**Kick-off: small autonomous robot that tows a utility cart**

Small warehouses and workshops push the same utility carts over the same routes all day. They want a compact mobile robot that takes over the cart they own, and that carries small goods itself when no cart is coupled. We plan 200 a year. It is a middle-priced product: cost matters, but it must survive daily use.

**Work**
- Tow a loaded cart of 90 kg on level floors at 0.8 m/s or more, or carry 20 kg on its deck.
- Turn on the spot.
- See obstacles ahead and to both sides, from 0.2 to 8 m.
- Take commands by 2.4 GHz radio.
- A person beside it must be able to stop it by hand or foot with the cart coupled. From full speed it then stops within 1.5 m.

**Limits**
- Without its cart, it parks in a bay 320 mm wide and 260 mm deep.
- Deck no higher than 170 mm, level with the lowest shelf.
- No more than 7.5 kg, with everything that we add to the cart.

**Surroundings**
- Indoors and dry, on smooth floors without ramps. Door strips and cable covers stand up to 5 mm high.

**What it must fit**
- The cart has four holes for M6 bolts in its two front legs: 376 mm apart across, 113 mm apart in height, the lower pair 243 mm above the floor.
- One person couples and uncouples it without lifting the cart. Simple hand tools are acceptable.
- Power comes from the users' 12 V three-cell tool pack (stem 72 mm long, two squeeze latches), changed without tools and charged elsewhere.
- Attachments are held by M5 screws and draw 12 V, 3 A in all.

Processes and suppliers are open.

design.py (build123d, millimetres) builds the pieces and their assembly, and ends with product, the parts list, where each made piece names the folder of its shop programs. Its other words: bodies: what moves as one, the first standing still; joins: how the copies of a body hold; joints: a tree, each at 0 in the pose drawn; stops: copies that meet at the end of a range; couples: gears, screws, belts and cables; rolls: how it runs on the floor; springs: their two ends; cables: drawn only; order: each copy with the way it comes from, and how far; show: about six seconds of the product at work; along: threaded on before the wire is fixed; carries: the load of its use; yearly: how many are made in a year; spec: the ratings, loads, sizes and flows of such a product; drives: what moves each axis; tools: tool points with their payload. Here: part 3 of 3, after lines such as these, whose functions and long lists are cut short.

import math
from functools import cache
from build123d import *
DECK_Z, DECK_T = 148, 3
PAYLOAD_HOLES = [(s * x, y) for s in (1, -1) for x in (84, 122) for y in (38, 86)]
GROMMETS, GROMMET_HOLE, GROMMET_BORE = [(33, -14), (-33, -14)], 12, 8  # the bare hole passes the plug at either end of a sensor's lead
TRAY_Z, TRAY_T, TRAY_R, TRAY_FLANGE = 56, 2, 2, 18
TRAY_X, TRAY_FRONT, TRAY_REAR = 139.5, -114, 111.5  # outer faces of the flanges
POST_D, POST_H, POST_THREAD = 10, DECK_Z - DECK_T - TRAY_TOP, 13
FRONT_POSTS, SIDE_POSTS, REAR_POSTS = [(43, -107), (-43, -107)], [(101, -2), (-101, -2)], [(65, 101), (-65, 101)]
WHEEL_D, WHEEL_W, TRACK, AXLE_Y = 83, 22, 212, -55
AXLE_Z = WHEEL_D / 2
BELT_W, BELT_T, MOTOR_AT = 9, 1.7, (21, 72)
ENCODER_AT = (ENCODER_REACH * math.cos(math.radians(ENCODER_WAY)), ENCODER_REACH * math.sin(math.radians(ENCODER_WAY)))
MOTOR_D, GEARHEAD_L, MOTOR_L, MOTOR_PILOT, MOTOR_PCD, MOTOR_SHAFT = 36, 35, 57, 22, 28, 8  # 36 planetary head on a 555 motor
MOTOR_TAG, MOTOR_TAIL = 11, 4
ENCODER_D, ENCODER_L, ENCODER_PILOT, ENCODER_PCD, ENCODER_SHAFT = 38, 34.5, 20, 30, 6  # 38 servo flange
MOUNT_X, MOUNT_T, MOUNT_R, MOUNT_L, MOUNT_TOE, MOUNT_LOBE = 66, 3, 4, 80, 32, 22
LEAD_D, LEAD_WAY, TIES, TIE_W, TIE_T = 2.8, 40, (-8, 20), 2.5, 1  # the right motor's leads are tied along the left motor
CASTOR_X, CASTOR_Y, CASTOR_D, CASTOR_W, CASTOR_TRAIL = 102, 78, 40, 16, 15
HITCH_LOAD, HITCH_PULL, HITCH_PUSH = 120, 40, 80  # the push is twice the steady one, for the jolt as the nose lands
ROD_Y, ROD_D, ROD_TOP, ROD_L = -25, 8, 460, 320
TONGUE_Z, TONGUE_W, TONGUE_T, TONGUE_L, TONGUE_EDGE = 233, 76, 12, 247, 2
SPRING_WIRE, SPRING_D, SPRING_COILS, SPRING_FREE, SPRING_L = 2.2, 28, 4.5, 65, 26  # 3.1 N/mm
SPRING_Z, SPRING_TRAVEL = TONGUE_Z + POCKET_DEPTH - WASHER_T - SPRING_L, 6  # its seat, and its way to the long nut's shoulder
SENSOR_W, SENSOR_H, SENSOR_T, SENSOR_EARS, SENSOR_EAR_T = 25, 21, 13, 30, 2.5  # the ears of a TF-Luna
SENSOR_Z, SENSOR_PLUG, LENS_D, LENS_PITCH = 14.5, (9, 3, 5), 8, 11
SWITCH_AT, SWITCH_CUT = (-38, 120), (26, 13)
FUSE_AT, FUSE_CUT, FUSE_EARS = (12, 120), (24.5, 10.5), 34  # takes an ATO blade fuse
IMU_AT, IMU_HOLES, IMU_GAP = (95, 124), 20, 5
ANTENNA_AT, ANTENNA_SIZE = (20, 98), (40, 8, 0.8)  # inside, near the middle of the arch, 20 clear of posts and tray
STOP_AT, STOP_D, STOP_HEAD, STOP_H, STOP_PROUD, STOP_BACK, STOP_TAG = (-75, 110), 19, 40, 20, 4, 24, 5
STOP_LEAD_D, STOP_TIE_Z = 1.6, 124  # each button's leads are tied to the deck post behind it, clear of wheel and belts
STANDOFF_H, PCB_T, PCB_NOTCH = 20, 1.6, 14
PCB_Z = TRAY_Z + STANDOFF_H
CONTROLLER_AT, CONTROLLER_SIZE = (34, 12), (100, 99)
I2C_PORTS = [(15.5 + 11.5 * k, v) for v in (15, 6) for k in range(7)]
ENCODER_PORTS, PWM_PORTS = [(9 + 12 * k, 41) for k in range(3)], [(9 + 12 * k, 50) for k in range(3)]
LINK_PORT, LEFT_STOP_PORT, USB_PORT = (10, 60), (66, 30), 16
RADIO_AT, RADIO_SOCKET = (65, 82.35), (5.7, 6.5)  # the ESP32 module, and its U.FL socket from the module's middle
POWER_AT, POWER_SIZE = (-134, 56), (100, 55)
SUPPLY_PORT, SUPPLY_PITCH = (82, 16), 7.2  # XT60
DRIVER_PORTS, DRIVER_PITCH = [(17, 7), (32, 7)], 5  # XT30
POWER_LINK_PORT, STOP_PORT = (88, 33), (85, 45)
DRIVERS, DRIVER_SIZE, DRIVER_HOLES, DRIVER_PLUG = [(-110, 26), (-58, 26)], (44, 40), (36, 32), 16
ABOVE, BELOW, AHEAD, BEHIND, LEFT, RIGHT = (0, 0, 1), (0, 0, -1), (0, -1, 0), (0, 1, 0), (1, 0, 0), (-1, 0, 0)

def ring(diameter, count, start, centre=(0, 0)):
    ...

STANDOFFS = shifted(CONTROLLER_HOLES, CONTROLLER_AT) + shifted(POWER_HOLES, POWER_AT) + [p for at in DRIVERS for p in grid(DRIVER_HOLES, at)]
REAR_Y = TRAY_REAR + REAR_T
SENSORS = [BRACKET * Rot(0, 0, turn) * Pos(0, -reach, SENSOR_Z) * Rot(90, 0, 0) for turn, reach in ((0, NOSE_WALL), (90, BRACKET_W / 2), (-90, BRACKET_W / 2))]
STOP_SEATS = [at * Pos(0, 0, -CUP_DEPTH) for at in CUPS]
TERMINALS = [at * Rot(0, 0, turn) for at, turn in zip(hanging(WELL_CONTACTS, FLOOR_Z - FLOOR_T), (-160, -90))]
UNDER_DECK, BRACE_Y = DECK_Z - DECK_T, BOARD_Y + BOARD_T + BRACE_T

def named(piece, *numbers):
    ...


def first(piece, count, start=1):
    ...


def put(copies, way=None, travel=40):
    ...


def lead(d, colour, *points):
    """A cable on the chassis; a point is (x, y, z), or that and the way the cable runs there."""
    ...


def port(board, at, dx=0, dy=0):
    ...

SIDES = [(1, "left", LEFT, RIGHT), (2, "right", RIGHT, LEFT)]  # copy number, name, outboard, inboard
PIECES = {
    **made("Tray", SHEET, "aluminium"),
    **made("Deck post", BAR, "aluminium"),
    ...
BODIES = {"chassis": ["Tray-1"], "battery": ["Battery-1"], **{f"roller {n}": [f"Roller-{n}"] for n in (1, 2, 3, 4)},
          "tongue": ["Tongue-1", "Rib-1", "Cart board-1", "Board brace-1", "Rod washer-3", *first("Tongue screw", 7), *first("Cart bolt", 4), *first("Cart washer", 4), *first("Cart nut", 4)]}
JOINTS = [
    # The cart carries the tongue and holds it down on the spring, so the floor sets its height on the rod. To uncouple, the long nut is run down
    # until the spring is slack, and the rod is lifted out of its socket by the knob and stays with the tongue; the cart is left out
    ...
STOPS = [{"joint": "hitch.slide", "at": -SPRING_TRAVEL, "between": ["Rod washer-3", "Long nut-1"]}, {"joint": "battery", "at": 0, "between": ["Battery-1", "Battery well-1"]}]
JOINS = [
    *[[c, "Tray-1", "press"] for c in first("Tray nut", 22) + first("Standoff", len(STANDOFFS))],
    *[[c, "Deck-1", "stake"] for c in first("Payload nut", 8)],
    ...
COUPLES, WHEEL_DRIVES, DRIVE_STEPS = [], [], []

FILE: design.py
for n, side, outboard, inboard in SIDES:
    s, inner, outer = outboard[0], first("Dowel", 2, 4 * n - 3), first("Dowel", 2, 4 * n - 1)
    BODIES |= {
        f"{side} wheel": [f"{p}-{n}" for p in ("Axle", "Wheel hub", "Wheel core", "Tyre", "Axle pulley", "Take-off pulley", "Small set screw")]
        + first("Wheel screw", 4, 4 * n - 3) + named("Bearing inner ring", n, n + 2) + named("Pulley set screw", n, n + 2) + named("Hub set screw", n, n + 2),
        f"{side} motor": [f"Motor shaft-{n}", f"Motor pulley-{n}", *named("Pulley set screw", n + 4, n + 6)],
        f"{side} encoder": [f"Encoder shaft-{n}", f"Encoder pulley-{n}", f"Small set screw-{n + 2}"],
        f"{side} latch": [f"Battery latch-{n}"],
        f"{side} castor": [f"Castor fork-{n}"],
        f"{side} castor wheel": [f"Castor wheel-{n}"],
    }
    for body, on, at, axis in (
        ("wheel", "chassis", [s * TRACK / 2, AXLE_Y, AXLE_Z], LEFT),
        ("motor", "chassis", [s * MOUNT_X, AXLE_Y + s * MOTOR_AT[0], AXLE_Z + MOTOR_AT[1]], LEFT),
        ("encoder", "chassis", [s * MOUNT_X, AXLE_Y + s * ENCODER_AT[0], AXLE_Z + ENCODER_AT[1]], LEFT),
        ("castor", "chassis", [s * CASTOR_X, CASTOR_Y, TRAY_Z - 8], ABOVE),
        ("castor wheel", f"{side} castor", [s * CASTOR_X, CASTOR_Y + CASTOR_TRAIL, CASTOR_D / 2], LEFT),
    ):
        JOINTS.append({"name": f"{side} {body}", "type": "hinge", "on": on, "moves": f"{side} {body}", "at": at, "axis": axis})
    COUPLES += [{"follows": f"{side} motor", "drive": f"{side} wheel", "between": [f"Motor pulley-{n}", f"Axle pulley-{n}"], "belt": f"Drive belt-{n}"},
                {"follows": f"{side} encoder", "drive": f"{side} wheel", "between": [f"Encoder pulley-{n}", f"Take-off pulley-{n}"], "belt": f"Encoder belt-{n}"}]
    # 0.0185 N m/A through 27:1 at 77%: 1 N m at 2.8 A, and 3 N m at the 8.3 A of 100 W
    WHEEL_DRIVES.append({"joint": f"{side} wheel", "by": [f"Gearhead-{n}", f"Motor shaft-{n}"], "rated": 1, "peak": 3, "speed": 1380})
    JOINS += [[f"Bearing inner ring-{k}", f"Axle-{n}", "press"] for k in (n, n + 2)]
    JOINS += [[c, f"Bearing block-{block}", "press"] for block, dowels in ((n, inner), (n + 2, outer)) for c in dowels]
    JOINS += [[c, f"Motor bracket-{n}", "press"] for c in first("Bracket nut", 2, 2 * n - 1)]
    JOINS += [[c, f"Deck rail-{n}", "press"] for c in first("Deck nut", 2, 2 * n + 1) + first("Panel nut", 2, 2 * n - 1)]
    DRIVE_STEPS += [
        {"group": f"{side} inner block", "steps": [put(f"Bearing block-{n}"), put(inner, ABOVE, 15)]},
        {"group": f"{side} outer block", "steps": [put(f"Bearing block-{n + 2}"), put(outer, ABOVE, 15)]},
        {"group": f"{side} axle", "steps": [
            put(f"Axle-{n}"), put(f"Wheel hub-{n}", outboard), put(f"Hub set screw-{n}", ABOVE, 15), put(f"Hub set screw-{n + 2}", (0, s, 0), 15),
            put(f"Take-off pulley-{n}", inboard, 50), put(f"Small set screw-{n}", ABOVE, 15),
            put(f"Axle pulley-{n}", inboard, 50), put(f"Pulley set screw-{n}", ABOVE, 15), put(f"Pulley set screw-{n + 2}", (0, s, 0), 15),
            put([f"Bearing inner ring-{n}", f"Bearing outer ring-{n}"], inboard, 15), put([f"Bearing inner ring-{n + 2}", f"Bearing outer ring-{n + 2}"], outboard, 15),
            put([f"Wheel core-{n}", f"Tyre-{n}"], outboard), put(first("Wheel screw", 4, 4 * n - 3), outboard),
            put(f"@{side} outer block", outboard, 15), put(f"@{side} inner block", inboard, 15)]},
        put(f"@{side} axle", BELOW, 60), put(first("Block screw", 4, 4 * n - 3), BELOW),
        {"group": f"{side} drive", "steps": [
            put(f"Motor bracket-{n}"), put(first("Bracket nut", 2, 2 * n - 1), ABOVE, 10),
            put([f"Gearhead-{n}", f"Motor-{n}", f"Motor shaft-{n}"], inboard, 50), put(first("Motor screw", 4, 4 * n - 3), outboard),
            put([f"Encoder-{n}", f"Encoder shaft-{n}"], inboard, 50), put(first("Encoder screw", 3, 3 * n - 2), outboard),
            put([f"Motor pulley-{n}", f"Encoder pulley-{n}"], outboard),
            put([f"Pulley set screw-{n + 4}", f"Small set screw-{n + 2}"], ABOVE, 15), put(f"Pulley set screw-{n + 6}", (0, -s, 0), 15)]},
        put(f"@{side} drive", ABOVE, 90),
        # Both closed belts hang loose round the axle as it goes in. Each is now led up through the tray and sideways onto its upper pulley,
        # and the bracket is drawn tight and screwed down
        {"put": [f"Drive belt-{n}", f"Encoder belt-{n}"], "in_place": "wound"},
        put(first("Bracket screw", 2, 2 * n - 1), BELOW),
        put([f"Castor plate-{n}", f"Castor fork-{n}", f"Castor wheel-{n}"], BELOW, 60), put(first("Castor screw", 4, 4 * n - 3), BELOW, 60),
    ]

ROLLER_STEPS = []
for n, end, yoke, ways in ((1, "nose", "Nose yoke-1", (LEFT, RIGHT)), (2, "tail", "Roller yoke-1", (RIGHT, LEFT))):
    ROLLER_STEPS += [
        {"group": f"{end} rollers", "steps": [put(yoke), *[step for k, out, back in zip((2 * n - 1, 2 * n), ways, reversed(ways)) for step in (
            put([f"Roller-{k}", f"Roller hub-{k}"], BELOW, 25), put(f"Roller bolt-{k}", out, 25), put(f"Roller nut-{k}", back, 10))]]},
        put(f"@{end} rollers", BELOW, 60), put(first("Yoke screw", 2, 2 * n - 1), BELOW, 60)]

ORDER = [
    put("Tray-1"), put(first("Tray nut", 20), ABOVE, 10), put(first("Tray nut", 2, 21), AHEAD, 10), put(first("Standoff", len(STANDOFFS)), BELOW, 25),
    *DRIVE_STEPS,
    put(first("Deck post", 4) + first("Front post", 2), ABOVE, 90), put(first("Post screw", 6), BELOW, 60),
    *ROLLER_STEPS,
    put(["Motor driver-1", "Driver heat sink-1"], ABOVE, 80), put(["Motor driver-2", "Driver heat sink-2"], ABOVE, 80),
    put(["Controller board-1", "Power board-1"], ABOVE, 80), put(first("Board screw", len(STANDOFFS)), ABOVE, 80),
    {"put": first("Cable tie", len(TIES)), "in_place": "tied"},
    {"group": "rear panel", "steps": [
        put("Rear panel-1"), put("Antenna-1", AHEAD, 10), put(["Main switch-1", "Fuse holder-1"], BEHIND),
        put(first("Fuse holder screw", 2) + first("Nylon screw", 2), BEHIND, 20), put(first("Fuse holder nut", 2) + first("Nylon spacer", 2), AHEAD),
        put("Inertial unit-1", AHEAD), put(first("Nylon nut", 2), AHEAD), put("Fuse-1", BEHIND, 25)]},
    put("@rear panel", BEHIND, 50), put(first("Rear panel sleeve", 2), BEHIND, 10), put(first("Rear panel screw", 2), BEHIND, 20),
    *[{"group": f"{side} stop", "steps": [put(f"Stop cup-{n}"), put(f"Stop button-{n}", outboard, 50), put(f"Stop button nut-{n}", inboard)]} for n, side, outboard, inboard in SIDES],
    {"group": "shell", "steps": [put("Shell-1"), put("Shell back-1", BEHIND, 20), *[step for n, side, outboard, inboard in SIDES for step in (
        put(f"@{side} stop", inboard), put(first("Stop cup screw", 4, 4 * n - 3), outboard, 20))]]},
    put("@shell", ABOVE, 120), put(first("Shell screw", 2), AHEAD, 20), put(first("Shell screw", 4, 3), BEHIND, 20),
    {"put": named("Shell nut", 1, 3), "path": [[0, -8, 0], [0, 0, -20]]}, {"put": named("Shell nut", 2, 4), "path": [[0, -8, 0], [0, 0, 25]]},
    # With the shell on, the right stop button's leads are plugged into the power board and the left one's into the controller board, and tied
    {"put": first("Post tie", 2), "in_place": "tied"},
    {"group": "rail 1", "steps": [put("Deck rail-1"), put(first("Deck nut", 2, 3) + first("Panel nut", 2), BELOW, 10)]},
    {"group": "rail 2", "steps": [put("Deck rail-2"), put(first("Deck nut", 2, 5) + first("Panel nut", 2, 3), BELOW, 10)]},
    {"group": "deck", "steps": [
        put("Deck-1"), put(first("Payload nut", 8), ABOVE, 15), put(first("Deck nut", 2), BELOW, 10),
        put("@rail 1", BELOW, 20), put("@rail 2", BELOW, 20), put(first("Rail screw", 4), ABOVE, 20)]},
    put("@deck", ABOVE, 30), put(first("Deck screw", 4), ABOVE, 20), put("Rim-1", ABOVE, 20), put(first("Rim screw", 2), ABOVE, 25),
    {"group": "contacts", "steps": [
        put("Contact plate-1"), put(first("Contact sleeve", 2), ABOVE, 10), put(first("Battery contact", 2), ABOVE, 10), put(first("Contact screw", 2), ABOVE, 20),
        put(first("Ring terminal", 2), BELOW, 15), put(first("Contact nut", 2), BELOW, 15)]},
    {"group": "centre panel", "steps": [
        put("Centre panel-1"), put("Battery well-1", ABOVE, 85),
        put(first("Well screw", 2), ABOVE, 20), put(first("Well nut", 2), BELOW, 80), put("@contacts", BELOW, 15), put(first("Contact plate screw", 4), BELOW, 20),
        # The base's shank is hollow, so its nut is tightened to 15 N m and no more
        put("Rod washer-1", ABOVE, 10), put("Hitch base-1", ABOVE, 20), put("Rod washer-2", BELOW, 15), put("Base nut-1", BELOW, 15)]},
    # The sensors' leads are plugged into the controller while the hatch is open, and their other plugs come up through the bare holes as it closes
    put("@centre panel", ABOVE, 100), put(first("Panel screw", 4), ABOVE, 20), put(first("Grommet", 2), ABOVE, 10),
    {"group": "rod", "steps": [put("Hitch rod-1"), put("Long nut-1", ABOVE, ROD_L), put("Rod set screw-2", BEHIND, 10)]},
    put("@rod", ABOVE, 30), put("Rod set screw-1", BEHIND, 10), put("Hitch spring-1", ABOVE, ROD_L), put("Rod washer-3", ABOVE, ROD_L),
    {"group": "sensors", "steps": [put("Sensor bracket-1"), *[step for n, way, back in ((1, AHEAD, BEHIND), (2, LEFT, RIGHT), (3, RIGHT, LEFT)) for step in (
        put([f"Range sensor-{n}", *first("Sensor lens", 2, 2 * n - 1)], way), put(first("Sensor screw", 2, 2 * n - 1), way, 20), put(first("Sensor nut", 2, 2 * n - 1), back, 10))]]},
    put("@sensors", ABOVE, 40), put(first("Foot screw", 2), ABOVE, 40), put(first("Sensor plug", 3), ABOVE, 15), put(["Battery-1", *first("Battery latch", 2)], ABOVE, 90),
    {"group": "draw bar", "steps": [
        put("Tongue-1"), put("Rib-1", ABOVE, 20), put(first("Tongue screw", 3), BELOW), put("Cart board-1", BEHIND, 20),
        put("Board brace-1", BEHIND, 20), put(first("Tongue screw", 4, 4), BEHIND),
        # On a cart, the wall of its leg lies between brace and washer
        put(first("Cart bolt", 4), AHEAD), put(first("Cart washer", 4), BEHIND, 25), put(first("Cart nut", 4), BEHIND, 25)]},
    put("@draw bar", ABOVE, 240),
    {"group": "knob", "steps": [put("Knob-1"), put("Knob nut-1", ABOVE, 20)]}, put("@knob", ABOVE, 50),
]

# Supply rails
#   battery, 12 V, 20 A, charged off the robot: pack, contacts, 20 A blade fuse, main switch, XT60 of the power board (2.5 mm2)
#   drives, 12 V, 2 x 8.3 A peak: through the power board's 30 A relay to the two drivers' XT30 (1.5 mm2)
#   outlets, 12 V, 3 A: four keyed sockets on the power board, behind a resettable fuse
#   controller, 12 V, 1 A: link cable, behind a resettable fuse on the power board; it makes 5 V 1 A (sensors, encoders) and 3.3 V 0.5 A (logic)
# What hangs on them
#   right and left motor: Motor driver-1 and -2, each by a red and a black lead; the controller ramps starts and stops to 0.1 m/s2 when towing,
#   or starts to 0.05 m/s2 with a stiff cart, and ends peaks of current after 2 s
#   brake: as it drops, the relay lays 1.5 ohms across the drives' rail, and both motors feed that through their drivers' diodes without
#   any supply: 4.8 A and 57 N at 1 m/s, which stops the loaded cart in 1.3 m, or in 0.4 m from half speed. Nothing holds on a slope
#   drivers: PWM 1 and 2 of the controller; left and right encoder: its encoder inputs 1 and 2
#   three range sensors: I2C 1 to 3, through the grommets; inertial unit: I2C 14
#   antenna: its own coaxial lead, on the U.FL socket of the controller's radio module
#   the other ports and the outlets are free for attachments; the USB socket carries data only
#   stop buttons: both in series with the relay's coil, so either cuts and brakes both drives. The right one is plugged into the power board,
#   the left one into the controller board, from which two cores of the link cable carry it on. The controller reads them, and drops
#   the same relay on reset, low battery or a lost radio link
TAGS_Y, PLUG_Z, MOTOR_Z = REAR_Y - 26, PCB_Z + PCB_T + 11, AXLE_Z + MOTOR_AT[1]
MOTOR_END = GEARHEAD_L + MOTOR_L + MOTOR_TAIL - MOUNT_X
GLAND_X, GLAND_Z, GLAND_Y = MOUNT_X - ENCODER_L + 6, AXLE_Z + ENCODER_AT[1], ENCODER_AT[0] + ENCODER_D / 2 + 4
SENSOR_TOPS = [tuple((at * Pos(0, SENSOR_H / 2 + SENSOR_PLUG[2], SENSOR_PLUG[1])).position) for at in SENSORS]
BARRELS = [tuple((at * Pos(13, 0, 2.5)).position) for at in TERMINALS]
RADIO_PLUG = (*port(CONTROLLER_AT, RADIO_AT, *RADIO_SOCKET)[:2], PCB_Z + PCB_T + 2)
TIED = dict(zip((1, -1), [ring(MOTOR_D + LEAD_D, 1, LEAD_WAY - 4.5 * s, (AXLE_Y + MOTOR_AT[0], MOTOR_Z))[0] for s in (1, -1)]))
STOP_TAGS = {s: tuple((STOP_SEATS[1] * Pos(s * 1.5, 0, -STOP_BACK - STOP_TAG / 2)).position) for s in (1, -1)}  # on the right; the left side mirrors them
AT_POST = {s: ring(POST_D + STOP_LEAD_D, 1, 180 + 8 * s, SIDE_POSTS[1])[0] for s in (1, -1)}
# The keyed plugs inside the body are not drawn: each lead ends in its socket
CABLES = [
    lead(3.4, "red", (BARRELS[1], BEHIND), ((9, 78, 68), [0.3, 0.9, 0.3]), ((FUSE_AT[0] + 4.65, TAGS_Y + 2, 88), ABOVE), ((FUSE_AT[0] + 4.65, TAGS_Y + 2, FUSE_AT[1] - 3), ABOVE)),
    lead(3.4, "red", ((FUSE_AT[0] - 5, TAGS_Y + 2, FUSE_AT[1]), RIGHT), ((-12, TAGS_Y, FUSE_AT[1] + 2), RIGHT), ((SWITCH_AT[0] + 6.4, TAGS_Y + 2, SWITCH_AT[1]), RIGHT)),
    lead(3.4, "red", ((SWITCH_AT[0] - 6, TAGS_Y, SWITCH_AT[1]), AHEAD), ((*port(POWER_AT, SUPPLY_PORT, dy=-SUPPLY_PITCH / 2)[:2], 98), BELOW), (port(POWER_AT, SUPPLY_PORT, dy=-SUPPLY_PITCH / 2), BELOW)),
    lead(3.4, "black", (BARRELS[0], [-0.94, 0.34, 0]), ((-30, 60, 71), [0, 0.9, 0.4]), ((-29, 75, 94), ABOVE), ((-40.5, 75.5, 106), RIGHT),
         ((*port(POWER_AT, SUPPLY_PORT, dy=SUPPLY_PITCH / 2)[:2], 94), BELOW), (port(POWER_AT, SUPPLY_PORT, dy=SUPPLY_PITCH / 2), BELOW)),
    *[lead(LEAD_D, colour, (port(POWER_AT, at, dx), ABOVE), ((*port(POWER_AT, at, dx)[:2], 92), ABOVE), ((POWER_AT[0] + at[0] + x) / 2 + dx, 52.5, apex), ((x + dx, y + DRIVER_PLUG, PLUG_Z), BELOW))
      for at, (x, y), apex in zip(DRIVER_PORTS, DRIVERS, (103, 110)) for colour, dx in (("red", DRIVER_PITCH / 2), ("black", -DRIVER_PITCH / 2))],
    *[lead(LEAD_D, colour, ((DRIVERS[0][0] + s * 2.5, DRIVERS[0][1] - DRIVER_PLUG, PLUG_Z), ABOVE), ((-78, 8 + s * 2, 124 - s * 2), LEFT),
           ((TIES[0] - 14, *TIED[s]), LEFT), ((TIES[1] + 4, *TIED[s]), LEFT), ((47 + s * 4, -34, 136), AHEAD), *([((52, -64, 129), [0.3, -0.8, -0.5]), ((49, -84, 119), [-0.6, -0.7, -0.4])] if s < 0 else []),
           ((MOTOR_END, AXLE_Y - MOTOR_AT[0] + s * MOTOR_TAG, MOTOR_Z), RIGHT)) for colour, s in (("red", 1), ("black", -1))],
    *[lead(LEAD_D, colour, ((DRIVERS[1][0] + s * 2.5, DRIVERS[1][1] - DRIVER_PLUG, PLUG_Z), ABOVE), ((-53 + s * 3, -8, 111), AHEAD), ((-MOTOR_END, AXLE_Y + MOTOR_AT[0] + s * MOTOR_TAG, MOTOR_Z), LEFT)) for colour, s in (("red", 1), ("black", -1))],
    lead(4, "grey", ((GLAND_X, AXLE_Y + GLAND_Y, GLAND_Z), BEHIND), ((40, -8, 86), [0, 0.95, 0.3]), ((43, 34, 108), BEHIND), (port(CONTROLLER_AT, ENCODER_PORTS[0]), BELOW)),
    lead(4, "grey", ((-GLAND_X, AXLE_Y - GLAND_Y, GLAND_Z), AHEAD), ((-22, -74, 86), [0.95, 0, -0.3]), ((-4, -54, 78), BEHIND), (20, -6, 86), (36, 14, 106), ((52, 36, 116), [0.3, 0.95, 0]), (port(CONTROLLER_AT, ENCODER_PORTS[1]), BELOW)),
    *[lead(2.4, "white", (port(CONTROLLER_AT, at), ABOVE), ((36 + 4 * k, 42, 118 + 3 * k), [-0.3, -0.95, 0]), ((0, 22 - 3 * k, 116 + 3 * k), RIGHT), ((x + 32, y - 2, 110 + 2 * k), RIGHT), ((x + 18, y, PCB_Z + PCB_T + 6), BELOW))
      for k, (at, (x, y)) in enumerate(zip(PWM_PORTS, reversed(DRIVERS)))],
    lead(3.6, "orange", (port(POWER_AT, POWER_LINK_PORT), ABOVE), ((-26, 86, 102), LEFT), ((22, 83, 102), LEFT), (port(CONTROLLER_AT, LINK_PORT), BELOW)),
    *[lead(STOP_LEAD_D, colour, (STOP_TAGS[s], BEHIND), ((AT_POST[s][0], -16, STOP_AT[1] + s), BEHIND), ((*AT_POST[s], STOP_TIE_Z), ABOVE), ((-105, 14, 134 + s), BEHIND),
           ((-80, 76 + s * 1.5, 116 + s), LEFT), ((-53 + s, 94, 106), [0.4, 0.8, -0.4]), (port(POWER_AT, STOP_PORT, s), BELOW)) for colour, s in (("yellow", 1), ("white", -1))],
    *[lead(STOP_LEAD_D, colour, ((-STOP_TAGS[s][0], *STOP_TAGS[s][1:]), BEHIND), ((-AT_POST[s][0], -16, STOP_AT[1] + s), BEHIND), ((-AT_POST[s][0], AT_POST[s][1], STOP_TIE_Z), ABOVE),
           ((105, 14, 134 + s * 1.5), BEHIND), (port(CONTROLLER_AT, LEFT_STOP_PORT, dy=s * 1.5), BELOW)) for colour, s in (("yellow", 1), ("white", -1))],
    lead(2.4, "blue", ((IMU_AT[0], TRAY_REAR - IMU_GAP - PCB_T - 6, IMU_AT[1] - 6), AHEAD), ((112, 50, 108), AHEAD), (port(CONTROLLER_AT, I2C_PORTS[-1]), BELOW)),
    lead(1.1, "black", (RADIO_PLUG, ABOVE), ((RADIO_PLUG[0] - 12, RADIO_PLUG[1] + 3, 90), RIGHT), ((REAR_POSTS[0][0], TRAY_REAR - 2.5, 89), RIGHT),
         ((ANTENNA_AT[0] + 8, TRAY_REAR - 2, 87), RIGHT), ((ANTENNA_AT[0], TRAY_REAR - 1.6, ANTENNA_AT[1] - 2), ABOVE)),
    lead(2.2, "#1c3a78", (SENSOR_TOPS[0], ABOVE), ((0, -84, 189), BEHIND), ((9, -45, 188), [0.6, 0.8, 0]), (27, -22, 176), ((*GROMMETS[0], DECK_Z + 2), BELOW), ((*GROMMETS[0], UNDER_DECK - 1), BELOW),
         ((40, 4, 128), [0.3, 0.8, -0.5]), (port(CONTROLLER_AT, I2C_PORTS[0]), BELOW)),
    lead(2.2, "#1c3a78", (SENSOR_TOPS[1], ABOVE), (38, -55, 189), ((2, -45, 193), [-0.95, 0.3, 0]), (-25, -27, 184), ((GROMMETS[1][0] + 1.2, GROMMETS[1][1], DECK_Z + 2), BELOW),
         ((GROMMETS[1][0] + 1.2, GROMMETS[1][1], UNDER_DECK - 1), BELOW), ((-14, 8, 124), LEFT), ((42, 12, 118), LEFT), (port(CONTROLLER_AT, I2C_PORTS[1]), BELOW)),
    lead(2.2, "#8a1424", (SENSOR_TOPS[2], ABOVE), ((-30, -44, 194), [0.6, 0.8, 0]), (-26, -22, 177), ((GROMMETS[1][0] - 1.2, GROMMETS[1][1], DECK_Z + 2), BELOW),
         ((GROMMETS[1][0] - 1.2, GROMMETS[1][1], UNDER_DECK - 1), BELOW), ((-16, 11, 121), LEFT), ((52, 16, 123), LEFT), (port(CONTROLLER_AT, I2C_PORTS[2]), BELOW)),
]


def towing(distance, bend):
    """After this distance, in a bend to the left: the tongue lags by the bend's angle, and the castors by half of it."""
    return {"roll": distance, "hitch.turn": -bend, "left castor": -bend / 2, "right castor": -bend / 2}


product = {
    "name": "Cart-towing mobile robot",
    "yearly": 200,
    "pieces": PIECES,
    "bodies": BODIES,
    "joins": JOINS,
    "joints": JOINTS,
    "stops": STOPS,
    "springs": [{"copy": "Hitch spring-1", "from": ["chassis", [0, ROD_Y, SPRING_Z]], "to": ["tongue", [0, ROD_Y, SPRING_Z + SPRING_L]]}],
    "couples": COUPLES,
    "drives": WHEEL_DRIVES,
    "rolls": {"along": AHEAD, "wheels": [[f"{side} {joint}", f"{piece}-{n}"] for n, side, *_ in SIDES for joint, piece in (("wheel", "Tyre"), ("castor wheel", "Castor wheel"))]},
    "tools": [{"on": "Deck-1", "at": [0, sum(y for _, y in PAYLOAD_HOLES) / len(PAYLOAD_HOLES), DECK_Z], "payload_kg": 20}],
    "carries": [{"on": ["Deck-1"], "newtons": 196}],
    "cables": CABLES,
    "order": ORDER,
    "show": [{"move": towing(distance, bend), "seconds": seconds} for distance, bend, seconds in ((500, 0, 1.5), (900, 60, 1.4), (1500, -60, 2), (1900, 0, 1.4))],
    "spec": {
        "grams": 6500,
        "volts": 12, "watts": 200, "mates": [["Payload nut-1", "M5"]],
        "loads": [*[{"on": "Long nut-1", "newtons": round(math.hypot(draw, HITCH_LOAD)), "way": [0, draw, -HITCH_LOAD], "at": [0, ROD_Y, TONGUE_Z + TONGUE_T - 2]} for draw in (HITCH_PULL, -HITCH_PUSH)],
                  {"joint": "left wheel", "newton_metres": 3}, {"joint": "right wheel", "newton_metres": 3}],
    },
}
